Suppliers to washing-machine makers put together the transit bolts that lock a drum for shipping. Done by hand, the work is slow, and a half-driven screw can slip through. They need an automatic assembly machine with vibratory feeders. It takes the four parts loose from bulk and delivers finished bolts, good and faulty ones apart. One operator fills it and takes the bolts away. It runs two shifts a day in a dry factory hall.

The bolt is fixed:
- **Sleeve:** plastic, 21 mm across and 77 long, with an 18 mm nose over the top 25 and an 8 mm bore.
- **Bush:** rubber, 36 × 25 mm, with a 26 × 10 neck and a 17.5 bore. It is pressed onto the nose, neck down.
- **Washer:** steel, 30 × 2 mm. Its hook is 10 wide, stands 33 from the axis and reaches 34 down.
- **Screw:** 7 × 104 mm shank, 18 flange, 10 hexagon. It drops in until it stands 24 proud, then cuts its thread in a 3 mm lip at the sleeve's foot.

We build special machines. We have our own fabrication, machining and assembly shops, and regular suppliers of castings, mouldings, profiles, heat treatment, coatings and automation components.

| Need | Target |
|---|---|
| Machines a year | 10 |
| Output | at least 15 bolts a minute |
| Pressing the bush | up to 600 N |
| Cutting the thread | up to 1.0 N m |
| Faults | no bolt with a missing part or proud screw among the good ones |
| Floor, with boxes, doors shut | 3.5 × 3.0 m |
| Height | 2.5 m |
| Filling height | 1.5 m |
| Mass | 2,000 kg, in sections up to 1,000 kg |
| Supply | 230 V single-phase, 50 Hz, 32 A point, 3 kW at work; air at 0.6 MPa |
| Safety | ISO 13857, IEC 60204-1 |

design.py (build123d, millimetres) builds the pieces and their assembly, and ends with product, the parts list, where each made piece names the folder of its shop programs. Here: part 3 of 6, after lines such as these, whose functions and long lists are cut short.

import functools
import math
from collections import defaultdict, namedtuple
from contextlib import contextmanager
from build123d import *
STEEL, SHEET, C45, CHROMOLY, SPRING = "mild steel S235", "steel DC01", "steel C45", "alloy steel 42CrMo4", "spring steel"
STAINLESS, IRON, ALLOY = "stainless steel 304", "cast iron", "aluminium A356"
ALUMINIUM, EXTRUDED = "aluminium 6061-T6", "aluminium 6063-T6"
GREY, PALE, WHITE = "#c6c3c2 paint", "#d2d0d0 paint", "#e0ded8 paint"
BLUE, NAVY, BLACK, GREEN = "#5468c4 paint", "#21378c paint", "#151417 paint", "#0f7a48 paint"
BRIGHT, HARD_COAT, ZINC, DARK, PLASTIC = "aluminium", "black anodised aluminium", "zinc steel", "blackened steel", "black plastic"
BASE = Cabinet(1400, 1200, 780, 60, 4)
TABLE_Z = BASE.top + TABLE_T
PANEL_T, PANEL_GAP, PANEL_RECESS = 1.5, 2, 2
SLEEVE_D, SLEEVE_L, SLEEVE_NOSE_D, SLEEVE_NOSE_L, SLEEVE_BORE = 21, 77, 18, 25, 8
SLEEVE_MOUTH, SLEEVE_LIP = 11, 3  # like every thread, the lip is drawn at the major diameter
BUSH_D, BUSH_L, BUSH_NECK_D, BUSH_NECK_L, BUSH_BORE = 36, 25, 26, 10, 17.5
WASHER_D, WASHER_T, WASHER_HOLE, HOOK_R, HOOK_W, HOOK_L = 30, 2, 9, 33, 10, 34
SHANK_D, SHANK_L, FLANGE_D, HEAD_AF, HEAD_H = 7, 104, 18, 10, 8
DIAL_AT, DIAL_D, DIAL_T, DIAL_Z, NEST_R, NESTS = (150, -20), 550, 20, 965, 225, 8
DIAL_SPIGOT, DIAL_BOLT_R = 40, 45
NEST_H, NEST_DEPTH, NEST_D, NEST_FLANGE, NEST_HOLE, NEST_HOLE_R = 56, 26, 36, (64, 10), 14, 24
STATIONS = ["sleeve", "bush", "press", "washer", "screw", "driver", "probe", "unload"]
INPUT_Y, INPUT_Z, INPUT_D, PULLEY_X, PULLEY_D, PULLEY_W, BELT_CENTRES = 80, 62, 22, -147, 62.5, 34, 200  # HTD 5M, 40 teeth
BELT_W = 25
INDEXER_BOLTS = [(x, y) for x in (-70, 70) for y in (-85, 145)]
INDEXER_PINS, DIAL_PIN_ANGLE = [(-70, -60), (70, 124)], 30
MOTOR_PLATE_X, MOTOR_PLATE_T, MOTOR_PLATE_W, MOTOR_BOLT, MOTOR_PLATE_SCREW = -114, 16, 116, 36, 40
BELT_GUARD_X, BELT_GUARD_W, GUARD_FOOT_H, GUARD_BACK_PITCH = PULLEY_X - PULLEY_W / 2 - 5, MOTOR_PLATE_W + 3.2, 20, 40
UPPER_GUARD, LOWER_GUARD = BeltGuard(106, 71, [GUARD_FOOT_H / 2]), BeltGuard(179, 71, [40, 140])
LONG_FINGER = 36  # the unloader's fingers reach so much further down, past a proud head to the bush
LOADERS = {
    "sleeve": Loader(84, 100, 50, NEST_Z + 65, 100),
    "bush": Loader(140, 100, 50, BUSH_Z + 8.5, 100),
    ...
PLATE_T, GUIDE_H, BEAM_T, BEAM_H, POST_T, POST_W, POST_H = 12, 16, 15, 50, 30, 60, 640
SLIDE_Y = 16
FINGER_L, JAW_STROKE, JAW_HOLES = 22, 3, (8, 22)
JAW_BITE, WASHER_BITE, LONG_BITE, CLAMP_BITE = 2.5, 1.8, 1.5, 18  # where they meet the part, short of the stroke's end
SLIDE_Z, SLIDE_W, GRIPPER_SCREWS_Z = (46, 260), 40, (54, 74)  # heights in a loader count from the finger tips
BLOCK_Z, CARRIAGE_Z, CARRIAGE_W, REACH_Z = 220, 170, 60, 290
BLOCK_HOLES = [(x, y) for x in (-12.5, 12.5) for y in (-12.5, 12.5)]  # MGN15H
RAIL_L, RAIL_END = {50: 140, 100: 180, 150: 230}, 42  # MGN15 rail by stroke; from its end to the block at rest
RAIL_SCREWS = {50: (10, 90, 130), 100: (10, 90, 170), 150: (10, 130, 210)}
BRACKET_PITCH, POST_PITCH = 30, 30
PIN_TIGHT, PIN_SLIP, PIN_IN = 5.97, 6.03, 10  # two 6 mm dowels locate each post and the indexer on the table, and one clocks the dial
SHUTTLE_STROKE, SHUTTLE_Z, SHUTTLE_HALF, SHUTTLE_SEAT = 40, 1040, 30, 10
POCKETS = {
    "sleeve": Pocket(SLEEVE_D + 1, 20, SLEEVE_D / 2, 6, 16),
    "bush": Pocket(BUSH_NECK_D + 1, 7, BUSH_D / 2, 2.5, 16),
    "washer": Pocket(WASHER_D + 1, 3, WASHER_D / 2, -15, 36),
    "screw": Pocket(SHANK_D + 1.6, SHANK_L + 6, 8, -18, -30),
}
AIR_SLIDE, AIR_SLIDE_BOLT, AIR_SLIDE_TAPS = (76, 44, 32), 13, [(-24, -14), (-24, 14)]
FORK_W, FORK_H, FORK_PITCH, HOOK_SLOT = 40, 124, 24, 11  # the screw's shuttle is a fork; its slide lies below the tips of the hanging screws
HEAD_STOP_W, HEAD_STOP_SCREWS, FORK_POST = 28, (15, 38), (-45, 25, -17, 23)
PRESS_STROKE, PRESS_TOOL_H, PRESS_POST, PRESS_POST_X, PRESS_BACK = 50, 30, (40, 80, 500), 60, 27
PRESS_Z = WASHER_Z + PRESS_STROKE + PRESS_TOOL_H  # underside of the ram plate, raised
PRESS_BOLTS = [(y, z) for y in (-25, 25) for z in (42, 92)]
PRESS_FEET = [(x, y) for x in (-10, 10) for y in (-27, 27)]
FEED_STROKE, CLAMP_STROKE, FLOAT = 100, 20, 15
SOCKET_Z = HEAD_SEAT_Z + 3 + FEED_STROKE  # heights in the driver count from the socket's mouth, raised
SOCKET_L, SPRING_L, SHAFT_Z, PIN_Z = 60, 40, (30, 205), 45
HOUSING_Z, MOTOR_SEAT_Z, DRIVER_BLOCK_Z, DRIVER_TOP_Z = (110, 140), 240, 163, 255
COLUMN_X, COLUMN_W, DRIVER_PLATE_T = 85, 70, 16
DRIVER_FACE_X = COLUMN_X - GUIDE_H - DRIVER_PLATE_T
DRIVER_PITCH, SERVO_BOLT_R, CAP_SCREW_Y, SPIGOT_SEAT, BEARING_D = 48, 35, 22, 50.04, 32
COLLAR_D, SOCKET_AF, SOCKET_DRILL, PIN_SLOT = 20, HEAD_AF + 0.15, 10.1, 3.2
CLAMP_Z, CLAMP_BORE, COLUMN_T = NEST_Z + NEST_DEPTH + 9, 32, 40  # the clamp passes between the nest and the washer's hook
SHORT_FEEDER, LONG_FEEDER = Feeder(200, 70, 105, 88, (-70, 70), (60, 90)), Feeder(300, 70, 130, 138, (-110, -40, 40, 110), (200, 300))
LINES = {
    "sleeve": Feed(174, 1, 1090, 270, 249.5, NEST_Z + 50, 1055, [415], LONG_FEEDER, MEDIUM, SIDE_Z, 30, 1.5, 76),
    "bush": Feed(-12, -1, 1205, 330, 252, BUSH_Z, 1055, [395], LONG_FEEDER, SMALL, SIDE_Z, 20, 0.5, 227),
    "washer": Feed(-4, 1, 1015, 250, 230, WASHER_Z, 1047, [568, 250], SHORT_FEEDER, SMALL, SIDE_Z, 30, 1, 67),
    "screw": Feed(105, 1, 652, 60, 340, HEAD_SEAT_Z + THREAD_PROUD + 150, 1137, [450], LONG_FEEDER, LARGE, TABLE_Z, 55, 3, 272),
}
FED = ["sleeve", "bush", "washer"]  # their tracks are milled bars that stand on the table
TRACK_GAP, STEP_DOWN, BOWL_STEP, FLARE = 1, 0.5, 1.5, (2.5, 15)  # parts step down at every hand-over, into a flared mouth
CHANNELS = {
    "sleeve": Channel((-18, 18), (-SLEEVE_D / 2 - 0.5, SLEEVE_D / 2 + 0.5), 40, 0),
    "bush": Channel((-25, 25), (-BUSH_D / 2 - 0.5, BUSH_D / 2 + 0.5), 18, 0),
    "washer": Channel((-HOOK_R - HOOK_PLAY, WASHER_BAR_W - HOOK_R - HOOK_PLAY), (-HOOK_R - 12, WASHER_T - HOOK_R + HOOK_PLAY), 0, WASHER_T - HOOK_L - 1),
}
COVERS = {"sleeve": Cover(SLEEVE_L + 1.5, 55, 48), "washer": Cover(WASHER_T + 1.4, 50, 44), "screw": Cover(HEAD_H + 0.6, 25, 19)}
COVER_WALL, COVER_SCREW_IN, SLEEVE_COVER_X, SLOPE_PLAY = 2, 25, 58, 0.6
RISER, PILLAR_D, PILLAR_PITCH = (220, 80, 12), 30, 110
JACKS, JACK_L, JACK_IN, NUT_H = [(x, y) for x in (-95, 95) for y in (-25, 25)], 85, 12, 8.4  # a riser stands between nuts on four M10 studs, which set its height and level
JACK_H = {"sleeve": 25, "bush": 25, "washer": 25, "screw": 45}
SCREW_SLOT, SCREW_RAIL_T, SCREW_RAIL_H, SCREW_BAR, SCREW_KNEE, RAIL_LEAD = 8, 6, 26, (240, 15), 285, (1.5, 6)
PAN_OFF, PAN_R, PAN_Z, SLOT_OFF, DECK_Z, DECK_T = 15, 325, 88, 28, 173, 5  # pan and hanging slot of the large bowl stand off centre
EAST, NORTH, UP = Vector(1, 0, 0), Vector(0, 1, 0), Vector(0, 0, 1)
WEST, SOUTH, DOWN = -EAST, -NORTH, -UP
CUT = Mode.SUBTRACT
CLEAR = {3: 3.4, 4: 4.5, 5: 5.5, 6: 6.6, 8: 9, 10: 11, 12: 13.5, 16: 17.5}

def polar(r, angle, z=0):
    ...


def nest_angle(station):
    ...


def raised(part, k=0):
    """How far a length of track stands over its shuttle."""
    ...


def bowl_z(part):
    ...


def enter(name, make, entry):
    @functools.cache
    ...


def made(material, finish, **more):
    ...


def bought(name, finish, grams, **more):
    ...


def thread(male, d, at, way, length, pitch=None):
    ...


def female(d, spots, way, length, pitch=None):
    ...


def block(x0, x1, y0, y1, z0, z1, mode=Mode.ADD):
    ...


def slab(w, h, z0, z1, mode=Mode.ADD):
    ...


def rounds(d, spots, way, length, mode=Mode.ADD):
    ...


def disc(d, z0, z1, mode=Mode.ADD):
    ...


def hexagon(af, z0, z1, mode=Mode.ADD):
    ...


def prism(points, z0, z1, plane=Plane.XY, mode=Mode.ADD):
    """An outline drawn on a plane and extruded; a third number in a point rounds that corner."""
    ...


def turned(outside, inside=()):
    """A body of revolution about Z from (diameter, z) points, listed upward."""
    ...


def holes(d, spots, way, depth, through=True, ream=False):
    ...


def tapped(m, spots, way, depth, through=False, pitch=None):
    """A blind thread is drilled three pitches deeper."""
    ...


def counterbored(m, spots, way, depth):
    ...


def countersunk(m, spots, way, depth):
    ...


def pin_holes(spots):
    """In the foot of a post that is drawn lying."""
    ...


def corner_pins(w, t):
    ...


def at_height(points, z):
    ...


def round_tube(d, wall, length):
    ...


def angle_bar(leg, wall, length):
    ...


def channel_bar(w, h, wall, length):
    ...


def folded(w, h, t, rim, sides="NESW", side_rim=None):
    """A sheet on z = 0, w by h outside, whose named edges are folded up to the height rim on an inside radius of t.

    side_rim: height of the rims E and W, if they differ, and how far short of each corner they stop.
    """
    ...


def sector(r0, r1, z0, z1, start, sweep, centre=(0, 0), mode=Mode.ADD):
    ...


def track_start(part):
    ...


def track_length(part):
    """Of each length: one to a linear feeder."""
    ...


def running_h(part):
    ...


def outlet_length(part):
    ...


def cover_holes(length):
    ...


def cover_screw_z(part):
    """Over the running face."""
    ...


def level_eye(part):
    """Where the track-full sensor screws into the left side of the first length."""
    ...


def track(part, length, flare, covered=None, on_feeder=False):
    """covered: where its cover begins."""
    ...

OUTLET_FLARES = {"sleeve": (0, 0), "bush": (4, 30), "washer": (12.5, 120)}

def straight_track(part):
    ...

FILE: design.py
def outlet(part, covered=None):
    return track(part, outlet_length(part), OUTLET_FLARES[part], covered)


@made(ALUMINIUM, HARD_COAT)
def make_sleeve_track():
    return straight_track("sleeve")


@made(ALUMINIUM, HARD_COAT)
def make_bush_track():
    return straight_track("bush")


@made(ALUMINIUM, HARD_COAT)
def make_washer_track():
    return straight_track("washer")


@made(STAINLESS, BLACK)
def make_sleeve_outlet():
    return outlet("sleeve", SLEEVE_COVER_X)


@made(STAINLESS, BLACK)
def make_bush_outlet():
    return outlet("bush")


@made(STAINLESS, BLACK)
def make_washer_outlet():
    return outlet("washer", 0)


def channel_cover(length):
    c, half = COVERS["sleeve"], CHANNELS["sleeve"].sides[1] + COVER_WALL
    with BuildPart() as p:
        channel_bar(2 * half, c.leg, COVER_WALL, length)
        for way in (EAST, WEST):
            holes(CLEAR[4], [Vector(0, c.screw, z) - way * half for z in cover_holes(length)], way, COVER_WALL)
    return p.part


def angle_cover(part, length):
    with BuildPart() as p:
        angle_bar(COVERS[part].leg, COVER_WALL, length)
        holes(CLEAR[4], [(COVERS[part].screw, 0, z) for z in cover_holes(length)], NORTH, COVER_WALL)
    return p.part


@made(EXTRUDED, HARD_COAT)
def make_sleeve_track_cover():
    return channel_cover(track_length("sleeve"))


@made(EXTRUDED, HARD_COAT)
def make_sleeve_outlet_cover():
    return channel_cover(outlet_length("sleeve") - SLEEVE_COVER_X)


@made(EXTRUDED, HARD_COAT)
def make_track_strip():
    """One leg shuts the rebate behind the hooks, the other lies over the discs."""
    return angle_cover("washer", track_length("washer"))


@made(EXTRUDED, HARD_COAT)
def make_washer_outlet_cover():
    return angle_cover("washer", outlet_length("washer"))


HEAD_STRIP_L = SCREW_KNEE - 2


@made(EXTRUDED, HARD_COAT)
def make_head_strip():
    return angle_cover("screw", HEAD_STRIP_L)


SCREW_BAR_X = track_start("screw") - LINES["screw"].feeders[0]
SCREW_TIES = [SCREW_BAR_X + s * 75 for s in (-1, 0, 1)]
SCREW_RAIL_TOP = bowl_z("screw") + DECK_Z - BOWL_STEP - LINES["screw"].under - raised("screw")


def head_strips():
    """Where each begins on the rails' top edge: one down the slope, one on the level."""
    slope = Vector(SCREW_KNEE, 0, running_h("screw") - SCREW_RAIL_TOP).normalized()
    return [Plane(UP * (SCREW_RAIL_TOP + SLOPE_PLAY) + slope * 2, x_dir=slope, z_dir=slope.cross(NORTH)).location, Pos(SCREW_KNEE + 1, 0, running_h("screw"))]


def screw_rail(far):
    """The screws hang between two of these; the top edge falls so that they pass under the hood's rail."""
    x, half, t = SCREW_BAR_X, SCREW_BAR[0] / 2, SCREW_RAIL_T
    low, under, end = running_h("screw"), running_h("screw") - SCREW_RAIL_H, track_length("screw")
    with BuildPart() as p:
        prism([(0, SCREW_RAIL_TOP), (0, under), (x - half, 0, 5), (x + half, 0, 5), (x + half, SCREW_BAR[1] + 10, 5), (x + half - 80, under, 20), (end, under), (end, low), (SCREW_KNEE, low)], 0, t)
        ties = [(u, SCREW_BAR[1] / 2, t) for u in SCREW_TIES]
        if far:
            tapped(5, ties, DOWN, t, through=True)
            tapped(6, [(level_eye("screw").X, level_eye("screw").Z, t)], DOWN, t, through=True)
        else:
            holes(CLEAR[5], ties, DOWN, t)
            spots = [seen(strip, u, 0, cover_screw_z("screw")) for strip in head_strips() for u in cover_holes(HEAD_STRIP_L)]
            tapped(4, [(spot.X, spot.Z, t) for spot in spots], DOWN, t, through=True)
        inner, way = (t, -1) if far else (0, 1)
        prism([(0, inner), (RAIL_LEAD[1], inner), (0, inner + way * RAIL_LEAD[0])], -SCREW_RAIL_TOP, 0, Plane.XZ, CUT)
    return p.part


@made(C45, DARK)
def make_near_screw_rail():
    return screw_rail(far=False)


@made(C45, DARK)
def make_far_screw_rail():
    return screw_rail(far=True)


@made(STEEL, DARK)
def make_screw_rail_bar():
    length, h = SCREW_BAR
    with BuildPart() as p:
        slab(length, SCREW_SLOT, 0, h)
        holes(CLEAR[4], [(x, 0, h) for x in LONG_FEEDER.taps], DOWN, h)
        holes(CLEAR[5], [(x - SCREW_BAR_X, SCREW_SLOT / 2, h / 2) for x in SCREW_TIES], SOUTH, SCREW_SLOT)
    return p.part


LINEAR_FEEDER = "linear vibratory feeder for a track to 400 long and 2 kg, tuned to it by its leaves, electromagnetic actuator 220 V 50 Hz 0.3 A"
HEAVY_FEEDER = "linear vibratory feeder for a track to 900 long and 5 kg, tuned to it by its leaves, electromagnetic actuator 220 V 50 Hz 1 A"


def feeder_taps(f):
    return [(x, 0, f.h) for x in f.taps]


def feeder_base(f):
    x = f.length / 2 - 34
    with BuildPart() as p:
        slab(f.length, f.w, 0, 20)
        prism([(14 - x, 20), (x, 20), (x - 14, f.h - 20), (-x, f.h - 20)], -f.w / 2, f.w / 2, Plane.XZ)
        for leaf in (4 - x, x + 8):
            prism([(leaf, 20), (leaf + 3, 20), (leaf - 13, f.h - 14), (leaf - 16, f.h - 14)], -22, 22, Plane.XZ)
        rounds(9, [(s * x / 2, -f.w / 2 - 2, 0.55 * f.h) for s in (-1, 1)], NORTH, f.w + 4)  # the screws of its side covers
        rounds(CLEAR[6], [(s * f.bolt, 0, 0) for s in (-1, 1)], UP, 20, CUT)
    return p.part


def feeder_bar(f):
    with BuildPart() as p:
        slab(f.length - 42, 50, f.h - 14, f.h)
        tapped(4, feeder_taps(f), DOWN, 14, through=True)
    return p.part


@bought(LINEAR_FEEDER, "#d9d2cb paint", 5200, material=IRON)
def make_linear_feeder():
    return feeder_base(SHORT_FEEDER)


@bought(LINEAR_FEEDER, BRIGHT, 350, threads=female(4, feeder_taps(SHORT_FEEDER), DOWN, 14))
def make_feeder_bar():
    return feeder_bar(SHORT_FEEDER)


@bought(HEAVY_FEEDER, "#d9d2cb paint", 12500, material=IRON)
def make_long_feeder():
    return feeder_base(LONG_FEEDER)


@bought(HEAVY_FEEDER, BRIGHT, 500, threads=female(4, feeder_taps(LONG_FEEDER), DOWN, 14))
def make_long_feeder_bar():
    return feeder_bar(LONG_FEEDER)


def riser_plate(length):
    with BuildSketch() as outline:
        RectangleRounded(length, RISER[1], 4)
    extrude(outline.sketch, RISER[2])
    countersunk(8, [(s * PILLAR_PITCH / 2, 0, RISER[2]) for s in (-1, 1)], DOWN, RISER[2])


@made(ALUMINIUM, BRIGHT)
def make_riser_foot():
    with BuildPart() as p:
        riser_plate(RISER[0])
        holes(CLEAR[10], at_height(JACKS, RISER[2]), DOWN, RISER[2])
    return p.part


def riser_head(f):
    with BuildPart() as p:
        riser_plate(f.length)
        tapped(6, [(s * f.bolt, 0, RISER[2]) for s in (-1, 1)], DOWN, RISER[2], through=True)
    return p.part


@made(ALUMINIUM, BRIGHT)
def make_riser_head():
    return riser_head(SHORT_FEEDER)


@made(ALUMINIUM, BRIGHT)
def make_long_riser_head():
    return riser_head(LONG_FEEDER)


def pillar_length(part):
    return LINES[part].under - LINES[part].unit.h - 2 * RISER[2] - JACK_H[part] - TABLE_Z


def pillar(length, top=8):
    with BuildPart() as p:
        turned([(PILLAR_D - 2, 0), (PILLAR_D, 1), (PILLAR_D, length - 1), (PILLAR_D - 2, length)])
        tapped(8, [(0, 0, 0)], UP, 18)
        tapped(top, [(0, 0, length)], DOWN, 18 if top == 8 else 22)
    return p.part


@made(C45, DARK)
def make_riser_pillar():
    return pillar(pillar_length("washer"))


@made(C45, DARK)
def make_short_pillar():
    return pillar(pillar_length("sleeve"))


@made(C45, DARK)
def make_tall_pillar():
    return pillar(pillar_length("screw"))


AIR_SLIDE_NAME = "air cylinder with slide table, twin bore 12, stroke 40, with reed switches, flow controls, pilot check valves and shock absorbers"

AIR_SLIDE_HOLES = [(s * AIR_SLIDE_BOLT, 0) for s in (-1, 1)]


@bought(AIR_SLIDE_NAME, BRIGHT, 330)
def make_air_slide():
    length, w, h = AIR_SLIDE
    with BuildPart() as p:
        slab(length, w, 0, h - 10)
        counterbored(5, at_height(AIR_SLIDE_HOLES, h - 10), DOWN, h - 10)
        rounds(9, [(-length / 2, s * 13, 11) for s in (-1, 1)], WEST, 12)
        rounds(12, [(-length / 2 + 4, s * 13.5, 11) for s in (-1, 1)], EAST, SHUTTLE_STROKE + 8, CUT)
        rounds(6.1, [(-length / 2 + 4, s * 13.5, 11) for s in (-1, 1)], EAST, length, CUT)
    return p.part


@bought(AIR_SLIDE_NAME, ZINC, 210, threads=female(4, at_height(AIR_SLIDE_TAPS, AIR_SLIDE[2]), DOWN, 10))
def make_air_slide_table():
    length, w, h = AIR_SLIDE
    with BuildPart() as p:
        slab(length, w, h - 10, h)
        block(length / 2, length / 2 + 8, -w / 2, w / 2, 2, h)
        rounds(6, [(-length / 2 + 4, s * 13.5, 11) for s in (-1, 1)], EAST, length - 4)
        rounds(11.9, [(-length / 2 + 4, s * 13.5, 11) for s in (-1, 1)], EAST, 8)
        rounds(10.5, at_height(AIR_SLIDE_HOLES, h), DOWN, 10, CUT)
        tapped(4, at_height(AIR_SLIDE_TAPS, h), DOWN, 10, through=True)
    return p.part


FORK_Z, ESCAPEMENT_PINS = LINES["screw"].floor - FORK_H - SHUTTLE_SEAT, [(s * 19, 0, s * 9) for s in (-1, 1)]


def escapement_post(top, x0, x1, z0, z1, stop_screws=()):
    h = top - AIR_SLIDE[2] - TABLE_Z
    with BuildPart() as p:
        block(x0, x1, 0, h, z0, z1)
        tapped(8, [(x, 0, 0) for x, _ in AIR_SLIDE_HOLES], NORTH, 20)
        tapped(5, [(x, h, 0) for x, _ in AIR_SLIDE_HOLES], SOUTH, 14)
        pin_holes(ESCAPEMENT_PINS)
        if stop_screws:
            tapped(6, [(POCKETS["screw"].x, h - down, z1) for down in stop_screws], DOWN, 15)
    return p.part


@made(ALUMINIUM, BRIGHT)
def make_escapement_post():
    return escapement_post(SHUTTLE_Z, -25, 25, -15, 15)


@made(ALUMINIUM, BRIGHT)
def make_gate_post():
    return escapement_post(FORK_Z, *FORK_POST, HEAD_STOP_SCREWS)


SHUTTLE_FRONT, SHUTTLE_BACK, EYE_WALL = 22, -38, 12


def pocket_y(part):
    """Where the part's axis stands on the shuttle."""
    return LINES[part].side * (SHUTTLE_HALF - POCKETS[part].reach) if part in FED else 0


def shuttle_eye(part):
    """Where the fibre sensor screws in, behind the pocket or the washer's hook, and which way it looks."""
    side, pocket = LINES[part].side, POCKETS[part]
    z = LINES[part].floor - SHUTTLE_Z + pocket.eye
    if part == "washer":
        return Vector(pocket.x - HOOK_R - 1 - EYE_WALL, pocket_y(part), z), EAST
    return Vector(pocket.x, pocket_y(part) - side * (pocket.width / 2 - 0.5 + EYE_WALL), z), NORTH * side


def shuttle(part):
    """Takes one part from the track's end into its pocket, and shuts the track with its flank as it moves off."""
    side, floor, pocket, (eye, way) = LINES[part].side, LINES[part].floor - SHUTTLE_Z, POCKETS[part], shuttle_eye(part)
    top, entry, r, x, y = floor + pocket.depth, side * SHUTTLE_HALF, pocket.width / 2, pocket.x, pocket_y(part) + side * 0.5
    heel, flank = (eye.X, 4) if part == "washer" else (-14, 10)
    with BuildPart() as p:
        block(SHUTTLE_BACK, x + SHUTTLE_FRONT, -entry, entry, 0, SHUTTLE_SEAT)
        block(heel, x + SHUTTLE_FRONT, y - side * (r + EYE_WALL), entry, SHUTTLE_SEAT, top)
        block(SHUTTLE_BACK, heel, entry - side * flank, entry, SHUTTLE_SEAT, top)
        fillet(p.edges().filter_by(Axis.Z).sort_by_distance((heel, entry - side * flank, top))[0], 6.5 if part == "washer" else 11)
        rounds(2 * r, [(x, y, floor)], UP, top, CUT)
        block(x - r, x + r, y, entry, floor, top, CUT)
        prism([(x - r, entry - side * 4), (x + r, entry - side * 4), (x + r + 1, entry), (x - r - 1, entry)][::side], floor, top, mode=CUT)
        if part == "sleeve":
            block(x, x + SHUTTLE_FRONT, y - side * r, entry, floor, top, CUT)
        if part == "washer":  # the next washer waits with its hook against the flank
            arm = pocket_y(part) - HOOK_W / 2 - 1
            block(SHUTTLE_BACK, x, arm, entry, floor, top, CUT)
            with BuildSketch(Plane.XY.offset(floor + CHANNELS[part].bottom)):
                with Locations((heel + EYE_WALL + HOOK_SLOT / 2, entry)):
                    SlotCenterToCenter(2 * (entry - arm - 1), HOOK_SLOT, rotation=90)
            extrude(amount=top, mode=CUT)
        holes(CLEAR[4], at_height(AIR_SLIDE_TAPS, SHUTTLE_SEAT), DOWN, SHUTTLE_SEAT)
        tapped(4, [eye], way, EYE_WALL + 1.5, through=True)
    return p.part


@made(C45, ZINC)
def make_sleeve_shuttle():
    return shuttle("sleeve")


@made(C45, ZINC)
def make_bush_shuttle():
    return shuttle("bush")


@made(C45, ZINC)
def make_washer_shuttle():
    return shuttle("washer")


@made(ALUMINIUM, BRIGHT)
def make_fork_foot():
    x = POCKETS["screw"].x
    with BuildPart() as p:
        block(x - 22.5, x + 22.5, -22.5, 22.5, 0, SHUTTLE_SEAT)
        holes(CLEAR[4], at_height(AIR_SLIDE_TAPS, SHUTTLE_SEAT), DOWN, SHUTTLE_SEAT)
        countersunk(5, [(x + s * FORK_PITCH / 2, 0, 0) for s in (-1, 1)], UP, SHUTTLE_SEAT)
    return p.part


@made(C45, ZINC)
def make_screw_shuttle():
    """The first screw runs off the rails into this fork and hangs plumb on its flange. The fork takes it aside, out of the queue's push,
    while its wing stops the next shank right under the flange; the gripper then comes and draws it out forward."""
    pocket, half, wing = POCKETS["screw"], FORK_W / 2, SHUTTLE_STROKE + SCREW_SLOT / 2
    with BuildPart() as p:
        prism([(-half, 0), (half, 0), (half, FORK_H), (-wing, FORK_H), (-wing, FORK_H - 30), (-half, FORK_H - 30, 8)], -pocket.reach, pocket.reach)
        with BuildSketch():
            with Locations((0, FORK_H)):
                SlotOverall(2 * pocket.depth, pocket.width, rotation=90)
        extrude(amount=pocket.reach, both=True, mode=CUT)
        tapped(5, [(s * FORK_PITCH / 2, 0, 0) for s in (-1, 1)], NORTH, 12)
    return p.part


@made(C45, ZINC)
def make_head_stop():
    """Stands behind the fork and takes the queue's push on the first screw's flange; its sensor sees that screw's shank."""
    face, seat, t, level_h = FLANGE_D / 2, FORK_POST[3], EYE_WALL, LINES["screw"].floor - FORK_Z + AIR_SLIDE[2]
    with BuildPart() as p:
        prism([(seat, -50), (seat + t, -50), (seat + t, 70), (face + t, 90, 11), (face + t, level_h + 6), (face, level_h + 6), (face, 80), (seat, 60, 11)], -HEAD_STOP_W / 2, HEAD_STOP_W / 2)
        holes(CLEAR[6], [(seat + t, -down, 0) for down in HEAD_STOP_SCREWS], WEST, t)
        tapped(4, [(face + t, level_h + POCKETS["screw"].eye, 0)], WEST, t, through=True)
    return p.part


@bought("fibre-optic track-full sensor M6, 24 V", ZINC, 5, threads=[thread(True, 6, (0, 0, 0), DOWN, 6)])
def make_level_sensor():
    with BuildPart() as p:
        disc(6, -6, 8)
        hexagon(10, 0, 3)
    return p.part


@bought("fibre-optic part sensor M4, 24 V", ZINC, 3, threads=[thread(True, 4, (0, 0, 0), DOWN, 12)])
def make_fibre_sensor():
    with BuildPart() as p:
        disc(4, -12, 8)
        hexagon(7, 0, 3)
    return p.part


# ---------------------------------------------------------------- the parts that the machine works on
@bought("customer's transit bolt sleeve", "#e8e6d6 plastic", 14, material="PP", prop=True)
def make_sleeve():
    with BuildPart() as p:
        shoulder = SLEEVE_L - SLEEVE_NOSE_L
        bore = [(SHANK_D, 0), (SHANK_D, SLEEVE_LIP), (SLEEVE_BORE, SLEEVE_LIP + 1), (SLEEVE_BORE, SLEEVE_L - 3), (SLEEVE_MOUTH, SLEEVE_L)]
        turned([(SLEEVE_D, 0), (SLEEVE_D, shoulder), (SLEEVE_NOSE_D, shoulder), (SLEEVE_NOSE_D, SLEEVE_L - 2), (SLEEVE_NOSE_D - 2, SLEEVE_L)], bore)
    return p.part


@bought("customer's transit bolt bush", "black rubber", 16, material="rubber EPDM", prop=True)
def make_bush():
    with BuildPart() as p:
        turned([(BUSH_NECK_D, 0), (BUSH_NECK_D, BUSH_NECK_L), (BUSH_D, BUSH_NECK_L), (BUSH_D, BUSH_L)], [(BUSH_BORE, 0), (BUSH_BORE, BUSH_L)])
    return p.part


@bought("customer's hook washer", ZINC, 17, material=STEEL, prop=True)
def make_hook_washer():
    with BuildPart() as p:
        disc(WASHER_D, 0, WASHER_T)
        prism([(10, 0), (HOOK_R - WASHER_T, 0, 2), (HOOK_R - WASHER_T, WASHER_T - HOOK_L), (HOOK_R, WASHER_T - HOOK_L), (HOOK_R, WASHER_T, 4), (10, WASHER_T)], -HOOK_W / 2, HOOK_W / 2, Plane.XZ)
        disc(WASHER_HOLE, 0, WASHER_T, CUT)
    return p.part


@bought("customer's transit bolt, flange head", ZINC, 36, material=STEEL, prop=True)
def make_transit_bolt():
    with BuildPart() as p:
        turned([(3, -SHANK_L), (SHANK_D, 5 - SHANK_L), (SHANK_D, 0), (FLANGE_D, 0), (FLANGE_D, 2), (HEAD_AF, 3)])
        hexagon(HEAD_AF, 2, HEAD_H)
    return p.part


# ================================================================ dial and its drive
INDEXER = "cam indexer gearbox, 80 centres, 8 stops, roller cam in oil, overload clutch 65 N m"
OUTPUT_Z, INPUT_END = DIAL_Z - TABLE_Z, 90
DIAL_BOLTS = [polar(DIAL_BOLT_R, 60 * k) for k in range(6)]
DWELL_TAPS = [(55, 28, INPUT_Z + s * 10) for s in (-1, 1)]
MOTOR_BOLTS = [(y * MOTOR_BOLT, z * MOTOR_BOLT) for y in (-1, 1) for z in (-1, 1)]


@bought(INDEXER, "#5c6470 paint", 23000, material=IRON, threads=female(3, DWELL_TAPS, WEST, 10))
def make_indexer():
    with BuildPart() as p:
        block(-85, 85, -100, 160, 0, 18)
        block(-55, 55, -70, 138, 18, 125)
        disc(140, 100, OUTPUT_Z - 15)
        rounds(70, [(-80, INPUT_Y, INPUT_Z)], EAST, 160)
        disc(60.1, 30, OUTPUT_Z, CUT)
        rounds(100, [(-30.1, INPUT_Y, INPUT_Z)], EAST, 60.2, CUT)
        rounds(INPUT_D + 0.06, [(-80, INPUT_Y, INPUT_Z)], EAST, 160, CUT)
        rounds(CLEAR[10], at_height(INDEXER_BOLTS, 0), UP, 18, CUT)
        rounds(PIN_TIGHT, at_height(INDEXER_PINS, 0), UP, 18, CUT)
        tapped(3, DWELL_TAPS, WEST, 10)
    return p.part


@bought(INDEXER, ZINC, 4500, threads=female(8, [v + UP * OUTPUT_Z for v in DIAL_BOLTS], DOWN, 15))
def make_indexer_turret():
    with BuildPart() as p:
        turned([(60, 30), (60, OUTPUT_Z - 15), (120, OUTPUT_Z - 15), (120, OUTPUT_Z), (DIAL_SPIGOT - 0.03, OUTPUT_Z), (DIAL_SPIGOT - 0.03, OUTPUT_Z + 11), (DIAL_SPIGOT - 2, OUTPUT_Z + 12)])
        tapped(8, [v + UP * OUTPUT_Z for v in DIAL_BOLTS], DOWN, 15, through=True)
        rounds(PIN_TIGHT, [polar(DIAL_BOLT_R, DIAL_PIN_ANGLE, OUTPUT_Z)], DOWN, PIN_IN, CUT)
    return p.part


def keyed_shaft(x1):
    """Along X from the pulley's outer face, with a 6 x 6 key to DIN 6885."""
    rounds(INPUT_D, [(PULLEY_X - PULLEY_W / 2, 0, 0)], EAST, x1 - PULLEY_X + PULLEY_W / 2)
    block(PULLEY_X - 10, PULLEY_X + 10, -3, 3, 0, INPUT_D / 2 + 2.5)


@bought(INDEXER, ZINC, 3500, threads=female(6, [(INPUT_END, 0, 0)], WEST, 14))
def make_indexer_cam():
    with BuildPart() as p:
        keyed_shaft(INPUT_END)
        rounds(98, [(-30, 0, 0)], EAST, 60)
        tapped(6, [(INPUT_END, 0, 0)], WEST, 14)
    return p.part


DIAL_MOTOR, MOTOR_FACE = "brake gear motor 220 V three-phase 400 W, 1:25", MOTOR_PLATE_X + MOTOR_PLATE_T


@bought(DIAL_MOTOR, "#3c4450 paint", 11500, threads=female(8, [(MOTOR_FACE, y, z) for y, z in MOTOR_BOLTS], EAST, 16))
def make_dial_motor():
    with BuildPart() as p:
        block(MOTOR_FACE, MOTOR_FACE + 90, -48, 48, -48, 48)
        fillet(p.edges().filter_by(Axis.X), 8)
        rounds(104, [(MOTOR_FACE + 90, 0, 0)], EAST, 170)
        rounds(92, [(MOTOR_FACE + 260, 0, 0)], EAST, 55)
        block(MOTOR_FACE + 130, MOTOR_FACE + 200, -32, 32, -80, -40)
        rounds(INPUT_D + 0.06, [(MOTOR_FACE, 0, 0)], EAST, 60, CUT)
        tapped(8, [(MOTOR_FACE, y, z) for y, z in MOTOR_BOLTS], EAST, 16)
    return p.part


@bought(DIAL_MOTOR, ZINC, 350)
def make_dial_motor_shaft():
    with BuildPart() as p:
        keyed_shaft(MOTOR_FACE + 60)
    return p.part


PULLEY_HUB, SET_SCREW_AT = (42, 12), (0, -INPUT_D / 2 - 10, PULLEY_W / 2 + 6)


@bought("timing pulley HTD 5M, 40 teeth, for a 25 belt, bore 22 with keyway", BRIGHT, 290, threads=female(6, [SET_SCREW_AT], NORTH, 10))
def make_pulley():
    w, (hub, length) = PULLEY_W / 2, PULLEY_HUB
    with BuildPart() as p:
        rim = [(71, -w), (71, 3.5 - w), (PULLEY_D, 3.5 - w), (PULLEY_D, w - 3.5), (71, w - 3.5), (71, w)]
        turned([*rim, (hub, w), (hub, w + length)], [(INPUT_D, -w), (INPUT_D, w + length)])
        block(0, INPUT_D / 2 + 2.8, -3, 3, -w, w + length, CUT)
        tapped(6, [SET_SCREW_AT], NORTH, 11, through=True)
    return p.part


def make_set_screw():
    with BuildPart() as p:
        turned([(4, -10), (6, -9), (6, 0)])
        hexagon(3, -3.5, 0, CUT)
    return p.part


set_screw = enter("Set screw M6x10", make_set_screw, dict(bought="ISO4026 M6x10"))


@bought("timing belt HTD 600-5M-25", "black rubber", 58, material="rubber CR")
def make_belt():
    with BuildPart() as p:
        with BuildSketch():
            SlotCenterToCenter(BELT_CENTRES, PULLEY_D + 4)
            SlotCenterToCenter(BELT_CENTRES, PULLEY_D, mode=CUT)
        extrude(amount=BELT_W / 2, both=True)
    return p.part


MOTOR_DROP = BASE.top - (TABLE_Z + INPUT_Z - BELT_CENTRES)


@made(ALUMINIUM, BRIGHT)
def make_motor_plate():
    """Hangs under the table; its slots tension the belt."""
    half = MOTOR_PLATE_W / 2
    with BuildPart() as p:
        with BuildSketch():
            Polygon((-half, -half), (half, -half), (half, MOTOR_DROP), (-half, MOTOR_DROP), align=None)
            SlotCenterToCenter(10, 34, rotation=90, mode=CUT)
            with Locations(*MOTOR_BOLTS):
                SlotCenterToCenter(10, CLEAR[8], rotation=90, mode=CUT)
        extrude(amount=MOTOR_PLATE_T)
        tapped(8, [(s * MOTOR_PLATE_SCREW, MOTOR_DROP, MOTOR_PLATE_T / 2) for s in (-1, 1)], SOUTH, 20)
        for way in (EAST, WEST):
            tapped(5, [Vector(0, MOTOR_DROP - y, MOTOR_PLATE_T / 2) - way * half for y in LOWER_GUARD.screws], way, 10)
    return p.part


@made(ALUMINIUM, BRIGHT)
def make_guard_foot():
    """Lies on the table under the motor plate's screws."""
    with BuildPart() as p:
        slab(MOTOR_PLATE_W, MOTOR_PLATE_T, 0, GUARD_FOOT_H)
        holes(CLEAR[8], [(s * MOTOR_PLATE_SCREW, 0, GUARD_FOOT_H) for s in (-1, 1)], DOWN, GUARD_FOOT_H)
        for way in (EAST, WEST):
            tapped(5, [UP * GUARD_FOOT_H / 2 - way * MOTOR_PLATE_W / 2], way, 10)
        tapped(5, [(s * GUARD_BACK_PITCH / 2, MOTOR_PLATE_T / 2, GUARD_FOOT_H / 2) for s in (-1, 1)], SOUTH, MOTOR_PLATE_T, through=True)
    return p.part


@made(SHEET, GREY)
def make_belt_guard_back():
    """Shuts the upper guard behind the pulley."""
    with BuildPart() as p:
        block(-MOTOR_PLATE_W / 2, MOTOR_PLATE_W / 2, 0, UPPER_GUARD.h - 2 * PANEL_T, 0, PANEL_T)
        holes(INPUT_D + 7, [(0, INPUT_Z, PANEL_T)], DOWN, PANEL_T)
        holes(CLEAR[5], [(s * GUARD_BACK_PITCH / 2, GUARD_FOOT_H / 2, PANEL_T) for s in (-1, 1)], DOWN, PANEL_T)
    return p.part


def guard_screws(g, way):
    return [Vector(0, y - g.h / 2, MOTOR_PLATE_X + MOTOR_PLATE_T / 2 - BELT_GUARD_X) - way * BELT_GUARD_W / 2 for y in g.screws]


def belt_guard(g):
    """A tray over a pulley, open toward the table."""
    with BuildPart() as p:
        folded(BELT_GUARD_W, g.h, PANEL_T, g.rim, "NEW")
        for way in (EAST, WEST):
            holes(CLEAR[5], guard_screws(g, way), way, PANEL_T)
    return p.part


@made(SHEET, GREY)
def make_upper_belt_guard():
    return belt_guard(UPPER_GUARD)


@made(SHEET, GREY)
def make_lower_belt_guard():
    return belt_guard(LOWER_GUARD)


@made(STEEL, ZINC)
def make_dwell_flag():
    with BuildPart() as p:
        sector(10, 55, 0, 2, -35, 70)
        disc(28, 0, 2)
        holes(CLEAR[6], [(0, 0, 2)], DOWN, 2)
    return p.part


@bought("inductive block switch 24 V", "#e08a20 plastic", 40)
def make_dwell_switch():
    with BuildPart() as p:
        block(0, 6, -9, 9, -15, 15)
        block(6, INPUT_END - DWELL_TAPS[0][0] - 1.5, -9, 9, -6, 6)
        rounds(CLEAR[3], [(0, 0, s * 10) for s in (-1, 1)], EAST, 6, CUT)
    return p.part


def nest_holes(angles):
    return [polar(NEST_R, nest_angle(s)) + polar(NEST_HOLE_R, nest_angle(s) + a) for s in STATIONS for a in angles]


@made(ALUMINIUM, BRIGHT)
def make_dial():
    with BuildPart() as p:
        disc(DIAL_D, 0, DIAL_T)
        disc(DIAL_SPIGOT, 0, DIAL_T, CUT)
        holes(CLEAR[8], [v + UP * DIAL_T for v in DIAL_BOLTS], DOWN, DIAL_T)
        tapped(5, [v + UP * DIAL_T for v in nest_holes((0, 180))], DOWN, 12)
        holes(PIN_SLIP, [polar(DIAL_BOLT_R, DIAL_PIN_ANGLE, DIAL_T)], DOWN, DIAL_T, ream=True)
        holes(PIN_TIGHT, [v + UP * DIAL_T for v in nest_holes((90, 270))], DOWN, DIAL_T, ream=True)
    return p.part


@made(C45, ZINC)
def make_nest():
    d, t = NEST_FLANGE
    bore, floor = SLEEVE_D + 0.2, NEST_H - NEST_DEPTH
    with BuildPart() as p:
        turned([(d - 1, 0), (d, 0.5), (d, t), (NEST_D, t), (NEST_D, NEST_H - 1), (NEST_D - 2, NEST_H)], [(NEST_HOLE, 0), (NEST_HOLE, floor), (bore, floor), (bore, NEST_H - 2), (bore + 3, NEST_H)])
        holes(CLEAR[5], [polar(NEST_HOLE_R, a, t) for a in (0, 180)], DOWN, t)
        holes(PIN_SLIP, [polar(NEST_HOLE_R, a, t) for a in (90, 270)], DOWN, t, ream=True)
    return p.part


# ================================================================ air cylinders, guides and grippers
Bore = namedtuple("Bore", "barrel nose nose_l rod rod_pitch cap tip screwed")  # tip: from the barrel's shoulder to the rod's end, drawn in; screwed: into its load
BORES = {16: Bore(19, 16, 16, 6, 1, 55, 22 + 16, 12), 25: Bore(29, 22, 22, 10, 1.25, 65, 28 + 22, 16)}  # ISO 6432: WF + AM
BORES[CLAMP_BORE] = Bore(34, 26, 16, 10, 1.25, 68, 45, 16)


def rod_face(bore):
    """From the barrel's shoulder to the lock nut's face, drawn in."""
    return BORES[bore].tip - BORES[bore].screwed


def barrel_length(bore, stroke):
    return BORES[bore].cap + stroke


def ports(bore, stroke):
    return [Vector(BORES[bore].barrel / 2 + 17, 0, z) for z in (8, barrel_length(bore, stroke) - 8)]


@functools.cache
def cylinder(bore, stroke, tail=False):
    """Barrel and rod along Z; the rod leaves toward -Z. A tail is the through rod with the nut that sets the stroke."""
    b, length, face = BORES[bore], barrel_length(bore, stroke), rod_face(bore)
    name = f"air cylinder {'ISO 6432' if bore <= 25 else 'with a round body'}, bore {bore}, stroke {stroke}{', adjustable' * tail}, with reed switches, flow controls and pilot check valves"
    head = length - 20

    def make_barrel():
        with BuildPart() as p:
            turned([(b.nose, -b.nose_l), (b.nose, 0), (b.barrel + 4, 0), (b.barrel + 4, 16), (b.barrel, 16), (b.barrel, length - 16), (b.barrel + 4, length - 16), (b.barrel + 4, length)])
            rounds(10, [(0, 0, port.Z) for port in ports(bore, stroke)], EAST, ports(bore, stroke)[0].X)
            for z in (18, length - 32):
                block(0, b.barrel / 2 + 6, -3, 3, z, z + 14)
            disc(bore, head - stroke - 10, head, CUT)
            disc(b.rod + 0.06, -b.nose_l, length if tail else head, CUT)
        return p.part

    def make_rod():
        with BuildPart() as p:
            disc(b.rod, -b.tip, length + stroke + 22 if tail else head)
            disc(bore - 0.06, head - 10, head)
            hexagon(1.65 * b.rod, -face, 0.5 * b.rod - face)
            if tail:
                disc(b.barrel - 3, length + stroke, length + stroke + 16)
        return p.part

    size = f"{bore}x{stroke}"
    return (
        enter(f"Cylinder {size}", make_barrel, dict(bought=name, finish="stainless steel", grams=round(bore * (3 + stroke / 50)), threads=[thread(True, b.nose, (0, 0, 0), DOWN, b.nose_l, 1.5)])),
        enter(f"Piston rod {size}", make_rod, dict(bought=name, finish="chrome", grams=round(b.rod**2 * length / 110), threads=[thread(True, b.rod, (0, 0, -face), DOWN, b.screwed, b.rod_pitch)])),
    )


@functools.cache
def guide(stroke):
    """MGN15H rail and block along X, about the block at rest; it runs toward -X."""
    name = f"ball guide MGN15H, rail {RAIL_L[stroke]}"

    def make_rail():
        with BuildPart() as p:
            block(RAIL_END - RAIL_L[stroke], RAIL_END, -7.5, 7.5, 0, 10)
            for s in (-1, 1):
                block(RAIL_END - RAIL_L[stroke], RAIL_END, s * 6, s * 7.5, 6, 8, CUT)
            counterbored(3, [(RAIL_END - x, 0, 10) for x in RAIL_SCREWS[stroke]], DOWN, 10)
        return p.part

    def make_block():
        with BuildPart() as p:
            slab(58, 32, 4, GUIDE_H)
            slab(58, 15.06, 4, 10.03, CUT)
            for s in (-1, 1):
                block(-29, 29, s * 6.03, s * 7.6, 6.03, 7.97)
            tapped(3, at_height(BLOCK_HOLES, GUIDE_H), DOWN, 6)
        return p.part

    return (
        enter(f"Guide rail {RAIL_L[stroke]}", make_rail, dict(bought=name, finish="stainless steel", grams=round(1.06 * RAIL_L[stroke]))),
        enter(f"Guide block {RAIL_L[stroke]}", make_block, dict(bought=name, finish="stainless steel", grams=92, threads=female(3, at_height(BLOCK_HOLES, GUIDE_H), DOWN, 6))),
    )


def rail_screws(stroke):
    return [RAIL_END - x for x in RAIL_SCREWS[stroke]]


GRIPPER, JAW_Y, PINION_D = "parallel gripper: air cylinder, bore 16, with rack and pinion, stroke 6, 40 N, with reed switches", 28, 8
GRIPPER_TAPS, JAW_TAPS = [(0, SLIDE_Y, z) for z in GRIPPER_SCREWS_Z], [(0, y, FINGER_L) for y in JAW_HOLES]
GRIPPER_BACK_TAPS = [(-SLIDE_Y, 0, z) for z in GRIPPER_SCREWS_Z]


@bought(GRIPPER, BRIGHT, 105, threads=female(4, GRIPPER_TAPS, SOUTH, 10) + female(4, GRIPPER_BACK_TAPS, EAST, 10))
def make_gripper():
    z = FINGER_L + 10
    with BuildPart() as p:
        slab(20, 2 * JAW_Y + 4, z, z + 10)
        block(-SLIDE_Y, 12, -SLIDE_Y, SLIDE_Y, z + 10, z + 50)
        for s in (-1, 1):
            block(-4.03, 4.03, s * (12 - JAW_STROKE), s * JAW_Y, z, z + 3, CUT)
        slab(14.06, 2 * JAW_Y, z + 3, z + 7, CUT)
        rounds(9, [(12, 0, h) for h in GRIPPER_SCREWS_Z], EAST, 12)
        tapped(4, GRIPPER_TAPS, SOUTH, 10)
        tapped(4, GRIPPER_BACK_TAPS, EAST, 10)
    return p.part


@bought(GRIPPER, ZINC, 22, threads=female(3, JAW_TAPS, UP, 8))
def make_jaw():
    z = FINGER_L + 10
    with BuildPart() as p:
        block(-7, 7, JAW_STROKE + 0.2, JAW_Y, FINGER_L, z)
        block(-4, 4, 12, JAW_Y, z, z + 3.03)
        block(-7, 7, 12, JAW_Y, z + 3.03, z + 6.97)
        block(PINION_D / 2 + 0.03, 7, -5, 12, z + 3.03, z + 6.97)
        tapped(3, JAW_TAPS, UP, 8)
    return p.part


@bought(GRIPPER, ZINC, 1.5)
def make_pinion():
    with BuildPart() as p:
        disc(PINION_D, FINGER_L + 13.03, FINGER_L + 16.97)
    return p.part


def finger_root(y0, hole):
    """The flange under the jaw, with a lip round the jaw's end that keeps the finger square."""
    block(-7, 7, y0, JAW_Y + 3, FINGER_L - 5, FINGER_L)
    block(-7, 7, JAW_Y, JAW_Y + 3, FINGER_L, FINGER_L + 3)
    if hole == JAW_HOLES[0]:
        countersunk(3, [(0, hole, FINGER_L - 5)], UP, 5)  # flush, for the bush comes close under it
    else:
        holes(CLEAR[3], [(0, hole, FINGER_L - 5)], UP, 5)


def seat_finger(d, y0, hole):
    inner = d / 2 + JAW_BITE - 1.2
    with BuildPart() as p:
        finger_root(min(y0, inner), hole)
        block(-7, 7, inner, inner + 7, 0, FINGER_L - 5)
        rounds(d, [(0, JAW_BITE, 0)], UP, FINGER_L - 5, CUT)
    return p.part


@made(C45, DARK)
def make_slim_finger():
    return seat_finger(FLANGE_D, 6, JAW_HOLES[1])


@made(C45, DARK)
def make_bush_finger():
    return seat_finger(BUSH_D, JAW_STROKE + 0.2, JAW_HOLES[0])


@made(C45, DARK)
def make_long_finger():
    """Takes the bush, which is pressed on the sleeve, so that a nest is cleared whether its screw is home, proud or missing."""
    inner, lip, root, half = BUSH_D / 2 + LONG_BITE, JAW_Y + 0.1, FINGER_L - 5, PLATE_T / 2
    under_jaw = [(lip, FINGER_L + 4), (lip, FINGER_L), (JAW_STROKE + 0.2, FINGER_L), (JAW_STROKE + 0.2, root), (inner, root, 3)]
    with BuildPart() as p:
        prism([*under_jaw, (inner, -LONG_FINGER, 1), (inner + 6, -LONG_FINGER), (lip + 6, root), (lip + 6, FINGER_L + 4)], -half, half)
        countersunk(3, [(JAW_HOLES[0], root, 0)], NORTH, 5)
    return p.part


@made(C45, DARK)
def make_washer_finger():
    """Enters the washer's hole and spreads, clear of the hook."""
    y = JAW_STROKE + 0.2
    with BuildPart() as p:
        finger_root(y, JAW_HOLES[1])
        block(-7, 7, y, y + 8, 5, FINGER_L - 5)
        block(-1.5, 1.5, y, y + 2.8, 0, 5)
    return p.part


# ================================================================ loaders; each plate is drawn lying, its y upward
POST_PINS = dict.fromkeys(LOADERS, corner_pins(POST_W, POST_T)) | {"press": corner_pins(38, PRESS_POST[0]), "driver": corner_pins(COLUMN_W, COLUMN_T), "probe": corner_pins(50, POST_T)}
POST_SLOTS_Z = [min(l.tip for l in LOADERS.values()) + REACH_Z - TABLE_Z, max(l.tip for l in LOADERS.values()) + REACH_Z - TABLE_Z]


@made(ALUMINIUM, BRIGHT)
def make_loader_post():
    low, high = POST_SLOTS_Z
    with BuildPart() as p:
        with BuildSketch():
            Rectangle(POST_W, POST_H, align=(Align.CENTER, Align.MIN))
            with Locations(*[(s * POST_PITCH / 2, (low + high) / 2) for s in (-1, 1)]):
                SlotCenterToCenter(high - low + 4, CLEAR[8], rotation=90, mode=CUT)
        extrude(amount=POST_T)
        tapped(8, [(s * POST_PITCH / 2, 0, POST_T / 2) for s in (-1, 1)], NORTH, 20)
        pin_holes(POST_PINS["sleeve"])
    return p.part


@made(ALUMINIUM, BRIGHT)
def make_beam_spacer():
    """Lets the unloader's post stand behind the sleeve track."""
    t = LOADERS["unload"].spacer
    with BuildPart() as p:
        slab(POST_W, BEAM_H, 0, t)
        holes(CLEAR[8], [(s * POST_PITCH / 2, 0, t) for s in (-1, 1)], DOWN, t)
    return p.part


def beam_end(reach):
    return reach + CARRIAGE_W / 2 + rod_face(16) - PLATE_T


def beam(reach, post):
    with BuildPart() as p:
        block(reach + RAIL_END - RAIL_L[reach] - 5, beam_end(reach), -BEAM_H / 2, BEAM_H / 2, 0, BEAM_T)
        tapped(3, [(reach + x, 0, BEAM_T) for x in rail_screws(reach)], DOWN, 8)
        tapped(8, [(post + s * POST_PITCH / 2, 0, BEAM_T) for s in (-1, 1)], DOWN, BEAM_T, through=True)
        tapped(5, [(beam_end(reach), s * BRACKET_PITCH / 2, BEAM_T / 2) for s in (-1, 1)], WEST, 12)
    return p.part


@made(ALUMINIUM, BRIGHT)
def make_loader_beam():
    return beam(LOADERS["sleeve"].reach, LOADERS["sleeve"].post)


@made(ALUMINIUM, BRIGHT)
def make_unloader_beam():
    return beam(LOADERS["unload"].reach, LOADERS["unload"].post)


def cylinder_bracket(nose, offset, back, m=5):
    """Holds a cylinder by its nose at the origin, and is screwed to the end of a plate that lies offset behind it."""
    with BuildPart() as p:
        prism([(-BEAM_H / 2, -nose / 2 - 6, 6), (BEAM_H / 2, -nose / 2 - 6, 6), (BEAM_H / 2, offset + back / 2), (-BEAM_H / 2, offset + back / 2)], 0, PLATE_T)
        tapped(nose, [(0, 0, PLATE_T)], DOWN, PLATE_T, through=True, pitch=1.5)
        holes(CLEAR[m], [(s * BRACKET_PITCH / 2, offset, PLATE_T) for s in (-1, 1)], DOWN, PLATE_T)
    return p.part


@made(ALUMINIUM, BRIGHT)
def make_reach_bracket():
    return cylinder_bracket(16, PLATE_T / 2 + GUIDE_H + BEAM_T / 2, BEAM_T)


@made(ALUMINIUM, BRIGHT)
def make_lift_bracket():
    return cylinder_bracket(16, PLATE_T + GUIDE_H, PLATE_T)


def carriage_top(lift):
    return SLIDE_Z[1] + lift + rod_face(16) - PLATE_T


def carriage(lift):
    with BuildPart() as p:
        block(-CARRIAGE_W / 2, CARRIAGE_W / 2, CARRIAGE_Z, carriage_top(lift), 0, PLATE_T)
        counterbored(3, [(x, REACH_Z + y, PLATE_T) for x, y in BLOCK_HOLES], DOWN, PLATE_T)
        tapped(3, [(0, BLOCK_Z + lift + y, PLATE_T) for y in rail_screws(lift)], DOWN, PLATE_T, through=True)
        tapped(6, [(CARRIAGE_W / 2, REACH_Z, PLATE_T / 2)], WEST, BORES[16].screwed + 2)
        tapped(5, [(s * BRACKET_PITCH / 2, carriage_top(lift), PLATE_T / 2) for s in (-1, 1)], SOUTH, 11)
    return p.part


@made(ALUMINIUM, BRIGHT)
def make_short_carriage():
    return carriage(50)


@made(ALUMINIUM, BRIGHT)
def make_tall_carriage():
    return carriage(150)


@made(ALUMINIUM, BRIGHT)
def make_lift_slide():
    with BuildPart() as p:
        block(-SLIDE_W / 2, SLIDE_W / 2, *SLIDE_Z, 0, PLATE_T)
        counterbored(3, [(x, BLOCK_Z + y, PLATE_T) for x, y in BLOCK_HOLES], DOWN, PLATE_T)
        holes(CLEAR[4], [(0, y, PLATE_T) for y in GRIPPER_SCREWS_Z], DOWN, PLATE_T)
        tapped(6, [(0, SLIDE_Z[1], PLATE_T / 2)], SOUTH, BORES[16].screwed + 2)
    return p.part


# ================================================================ bush press
PRESS_CYLINDER = "guided air cylinder, bore 40, stroke 50, with reed switches, flow controls and pilot check valve"
PRESS_TAPS, TOOL_BOLTS = [(PRESS_BACK, y, z) for y, z in PRESS_BOLTS], [(0, s * 24, 0) for s in (-1, 1)]
RAM_GUIDES, PRESS_PORTS = [(0, s * 45, 12) for s in (-1, 1)], (36, 108)


@bought(PRESS_CYLINDER, BRIGHT, 1700, threads=female(8, PRESS_TAPS, WEST, 20))
def make_press_cylinder():
    with BuildPart() as p:
        slab(2 * PRESS_BACK, 120, 22, 122)
        chamfer(p.edges().filter_by(Axis.Z), 3)
        rounds(12, [(0, 60, z) for z in PRESS_PORTS], NORTH, 14)
        disc(40, 42, 52 + PRESS_STROKE, CUT)
        disc(16.06, 22, 42, CUT)
        rounds(18.06, RAM_GUIDES, UP, 110, CUT)
        tapped(8, PRESS_TAPS, WEST, 20)
    return p.part


@bought(PRESS_CYLINDER, ZINC, 1000, threads=female(6, TOOL_BOLTS, UP, 12))
def make_press_ram():
    with BuildPart() as p:
        slab(44, 118, 0, 12)
        disc(16, 12, 42 + PRESS_STROKE)
        disc(39.9, 42 + PRESS_STROKE, 52 + PRESS_STROKE)
        rounds(18, RAM_GUIDES, UP, 105)
        tapped(6, TOOL_BOLTS, UP, 12, through=True)
    return p.part


@made(ALUMINIUM, BRIGHT)
def make_press_post():
    t, w, h = PRESS_POST
    with BuildPart() as p:
        block(-w / 2, w / 2, 0, h, 0, t)
        holes(CLEAR[8], [(y, PRESS_Z - TABLE_Z + z, t) for y, z in PRESS_BOLTS], DOWN, t)
        tapped(8, [(y, 0, t / 2 + x) for x, y in PRESS_FEET], NORTH, 20)
        pin_holes(POST_PINS["press"])
    return p.part


@made(ALUMINIUM, BRIGHT)
def make_press_spacer():
    t, heights = PRESS_POST_X - PRESS_BACK, [z for _, z in PRESS_BOLTS]
    with BuildPart() as p:
        block(-PRESS_POST[1] / 2, PRESS_POST[1] / 2, min(heights) - 15, max(heights) + 15, 0, t)
        holes(CLEAR[8], at_height(PRESS_BOLTS, t), DOWN, t)
    return p.part


@made(CHROMOLY, DARK)
def make_press_tool():
    """Its pin centres in the sleeve while its face pushes the bush home."""
    h = PRESS_TOOL_H
    with BuildPart() as p:
        turned([(4, -h - 12), (SLEEVE_BORE - 0.4, -h - 9), (SLEEVE_BORE - 0.4, -h), (33, -h), (34, 0.5 - h), (34, -8), (62, -8), (62, -0.5), (61, 0)])
        holes(CLEAR[6], TOOL_BOLTS, DOWN, 8)
    return p.part


ANVIL_TOP, ANVIL_GAP = DIAL_Z - 22, 0.05


@made(C45, DARK)
def make_anvil():
    """The head of a bolt in its top is set just under the dial and locked; the press bends the dial down onto it."""
    return pillar(ANVIL_TOP - TABLE_Z, top=10)


# ================================================================ screw driver
COLUMN_TOP = SOCKET_Z + DRIVER_TOP_Z + rod_face(25) - PLATE_T

GEAR_Z = MOTOR_SEAT_Z + PLATE_T
SERVO_BOLTS = [polar(SERVO_BOLT_R, 45 + 90 * k, GEAR_Z) for k in range(4)]  # 60 flange, 50 spigot, bolt circle 70
HEAD_SCREWS = [(s * DRIVER_PITCH / 2, z) for s in (-1, 1) for z in (sum(HOUSING_Z) / 2, MOTOR_SEAT_Z + PLATE_T / 2)]


@made(ALUMINIUM, BRIGHT)
def make_driver_column():
    h = COLUMN_TOP - TABLE_Z
    with BuildPart() as p:
        block(-COLUMN_W / 2, COLUMN_W / 2, 0, h, 0, COLUMN_T)
        tapped(3, [(0, SOCKET_Z - TABLE_Z + DRIVER_BLOCK_Z + y, COLUMN_T) for y in rail_screws(FEED_STROKE)], DOWN, 8)
        tapped(BORES[CLAMP_BORE].nose, [(0, CLAMP_Z - TABLE_Z, COLUMN_T)], DOWN, COLUMN_T, through=True, pitch=1.5)
        tapped(8, [(s * DRIVER_PITCH / 2, 0, COLUMN_T / 2) for s in (-1, 1)], NORTH, 20)
        tapped(6, [(s * BRACKET_PITCH / 2, h, COLUMN_T / 2) for s in (-1, 1)], SOUTH, 16)
        pin_holes(POST_PINS["driver"])
    return p.part


@made(ALUMINIUM, BRIGHT)
def make_feed_bracket():
    return cylinder_bracket(BORES[25].nose, DRIVER_PLATE_T / 2 + GUIDE_H + COLUMN_T / 2, COLUMN_T, m=6)


@made(ALUMINIUM, BRIGHT)
def make_driver_carriage():
    t = DRIVER_PLATE_T
    with BuildPart() as p:
        block(-COLUMN_W / 2, COLUMN_W / 2, HOUSING_Z[0], DRIVER_TOP_Z, 0, t)
        counterbored(3, [(x, DRIVER_BLOCK_Z + y, t) for x, y in BLOCK_HOLES], DOWN, t)
        holes(CLEAR[6], at_height(HEAD_SCREWS, t), DOWN, t)
        tapped(10, [(0, DRIVER_TOP_Z, t / 2)], SOUTH, BORES[25].screwed + 2, pitch=BORES[25].rod_pitch)
    return p.part


@made(ALUMINIUM, BRIGHT)
def make_spindle_housing():
    z0, z1 = HOUSING_Z
    with BuildPart() as p:
        prism([(-30, -COLUMN_W / 2 + 3, 12), (DRIVER_FACE_X, -COLUMN_W / 2 + 3), (DRIVER_FACE_X, COLUMN_W / 2 - 3), (-30, COLUMN_W / 2 - 3, 12)], z0, z1)
        disc(BEARING_D, z0, z0 + 18, CUT)  # two 6002 bearings
        disc(27, z0, z1, CUT)
        tapped(4, [(0, s * CAP_SCREW_Y, z0) for s in (-1, 1)], UP, 10)
        tapped(6, [(DRIVER_FACE_X, s * DRIVER_PITCH / 2, (z0 + z1) / 2) for s in (-1, 1)], WEST, 13)
    return p.part


@made(STEEL, ZINC)
def make_bearing_cap():
    with BuildPart() as p:
        disc(56, 0, 4)
        disc(27, 0, 4, CUT)
        holes(CLEAR[4], [(0, s * CAP_SCREW_Y, 4) for s in (-1, 1)], DOWN, 4)
    return p.part


@made(ALUMINIUM, BRIGHT)
def make_servo_seat():
    w = COLUMN_W / 2
    with BuildPart() as p:
        prism([(-w, -w, 8), (DRIVER_FACE_X, -w), (DRIVER_FACE_X, w), (-w, w, 8)], MOTOR_SEAT_Z, GEAR_Z)
        disc(SPIGOT_SEAT, MOTOR_SEAT_Z, GEAR_Z, CUT)
        holes(CLEAR[5], SERVO_BOLTS, DOWN, PLATE_T)
        tapped(6, [(DRIVER_FACE_X, s * DRIVER_PITCH / 2, MOTOR_SEAT_Z + PLATE_T / 2) for s in (-1, 1)], WEST, 13)
    return p.part


SERVO = "AC servo 220 V 400 W, 17-bit encoder, with 3:1 planetary gearbox"


@bought(SERVO, "#22242a paint", 2300, threads=female(5, SERVO_BOLTS, UP, 12))
def make_servo():
    with BuildPart() as p:
        slab(62, 62, GEAR_Z, GEAR_Z + 20)
        slab(60, 60, GEAR_Z + 60, GEAR_Z + 170)
        chamfer(p.edges().filter_by(Axis.Z), 3)
        disc(58, GEAR_Z + 20, GEAR_Z + 60)
        disc(52, GEAR_Z + 170, GEAR_Z + 200)
        disc(50, GEAR_Z - 3, GEAR_Z)
        block(-12, 12, 30, 44, GEAR_Z + 125, GEAR_Z + 165)
        disc(14.06, GEAR_Z - 3, GEAR_Z + 140, CUT)
        tapped(5, SERVO_BOLTS, UP, 12)
    return p.part


@bought(SERVO, ZINC, 220)
def make_servo_shaft():
    with BuildPart() as p:
        disc(14, SHAFT_Z[1] + 5, GEAR_Z + 140)
    return p.part


COUPLING_SCREWS = [Vector(11.5, 4, z) for z in (-12, 17)]


@bought("clamping jaw coupling 34 x 45, bores 14, 12 N m", BRIGHT, 80, threads=female(4, [v + SOUTH * 4.75 for v in COUPLING_SCREWS], SOUTH, 10))
def make_coupling():
    with BuildPart() as p:
        turned([(34, -20), (34, -4), (30, -4), (30, 9), (34, 9), (34, 25)], [(14, -20), (14, 25)])
        block(0, 17, -0.75, 0.75, -20, 25, CUT)
        rounds(7.5, COUPLING_SCREWS, NORTH, 14, CUT)
        rounds(CLEAR[4], COUPLING_SCREWS, SOUTH, 4, CUT)
        rounds(4, COUPLING_SCREWS, SOUTH, 20, CUT)
    return p.part


COLLAR_Z, BEARING_SEAT = SOCKET_L + SPRING_L, 15.01  # 15 k5
SPACER_Z = (HOUSING_Z[0] + 18, SHAFT_Z[1] - 20)


def spindle_blank(grinding=0):
    """As turned, with so much left on the bearings' seat."""
    (z0, z1), (low, high), seat = SHAFT_Z, HOUSING_Z, BEARING_SEAT + grinding
    return [(9.5, z0), (11.5, z0 + 1), (11.5, COLLAR_Z), (COLLAR_D, COLLAR_Z), (COLLAR_D, low), (seat, low), (seat, high - 1), (14, high), (14, z1 - 0.5), (13, z1)]


@made(CHROMOLY, DARK)
def make_spindle():
    with BuildPart() as p:
        turned(spindle_blank())
        with BuildSketch(Plane.XY.offset(SHAFT_Z[0])):
            Circle(COLLAR_D / 2)
            RegularPolygon(HEAD_AF / 2, 6, major_radius=False, mode=CUT)
        extrude(amount=COLLAR_Z - SHAFT_Z[0], mode=CUT)
        holes(2.98, [(0, HEAD_AF / 2, PIN_Z)], SOUTH, HEAD_AF, ream=True)
    return p.part


@made(STEEL, DARK)
def make_spindle_spacer():
    """Between the upper bearing and the coupling: the spindle hangs on it."""
    with BuildPart() as p:
        round_tube(COLLAR_D, 2, SPACER_Z[1] - SPACER_Z[0])
    return p.part


@made(CHROMOLY, DARK)
def make_socket():
    """Slides on the spindle's hexagon, kept by the cross pin in its slots."""
    with BuildPart() as p:
        turned([(COLLAR_D - 3, 0), (COLLAR_D, 4), (COLLAR_D, SOCKET_L - 0.5), (COLLAR_D - 1, SOCKET_L)], [(14, 0), (SOCKET_DRILL, 2), (SOCKET_DRILL, SOCKET_L)])
        hexagon(SOCKET_AF, 0, SOCKET_L, CUT)
        with BuildSketch(Plane.XZ):
            with Locations((0, PIN_Z - FLOAT / 2)):
                SlotCenterToCenter(FLOAT, PIN_SLOT, rotation=90)
        extrude(amount=10, both=True, mode=CUT)
    return p.part
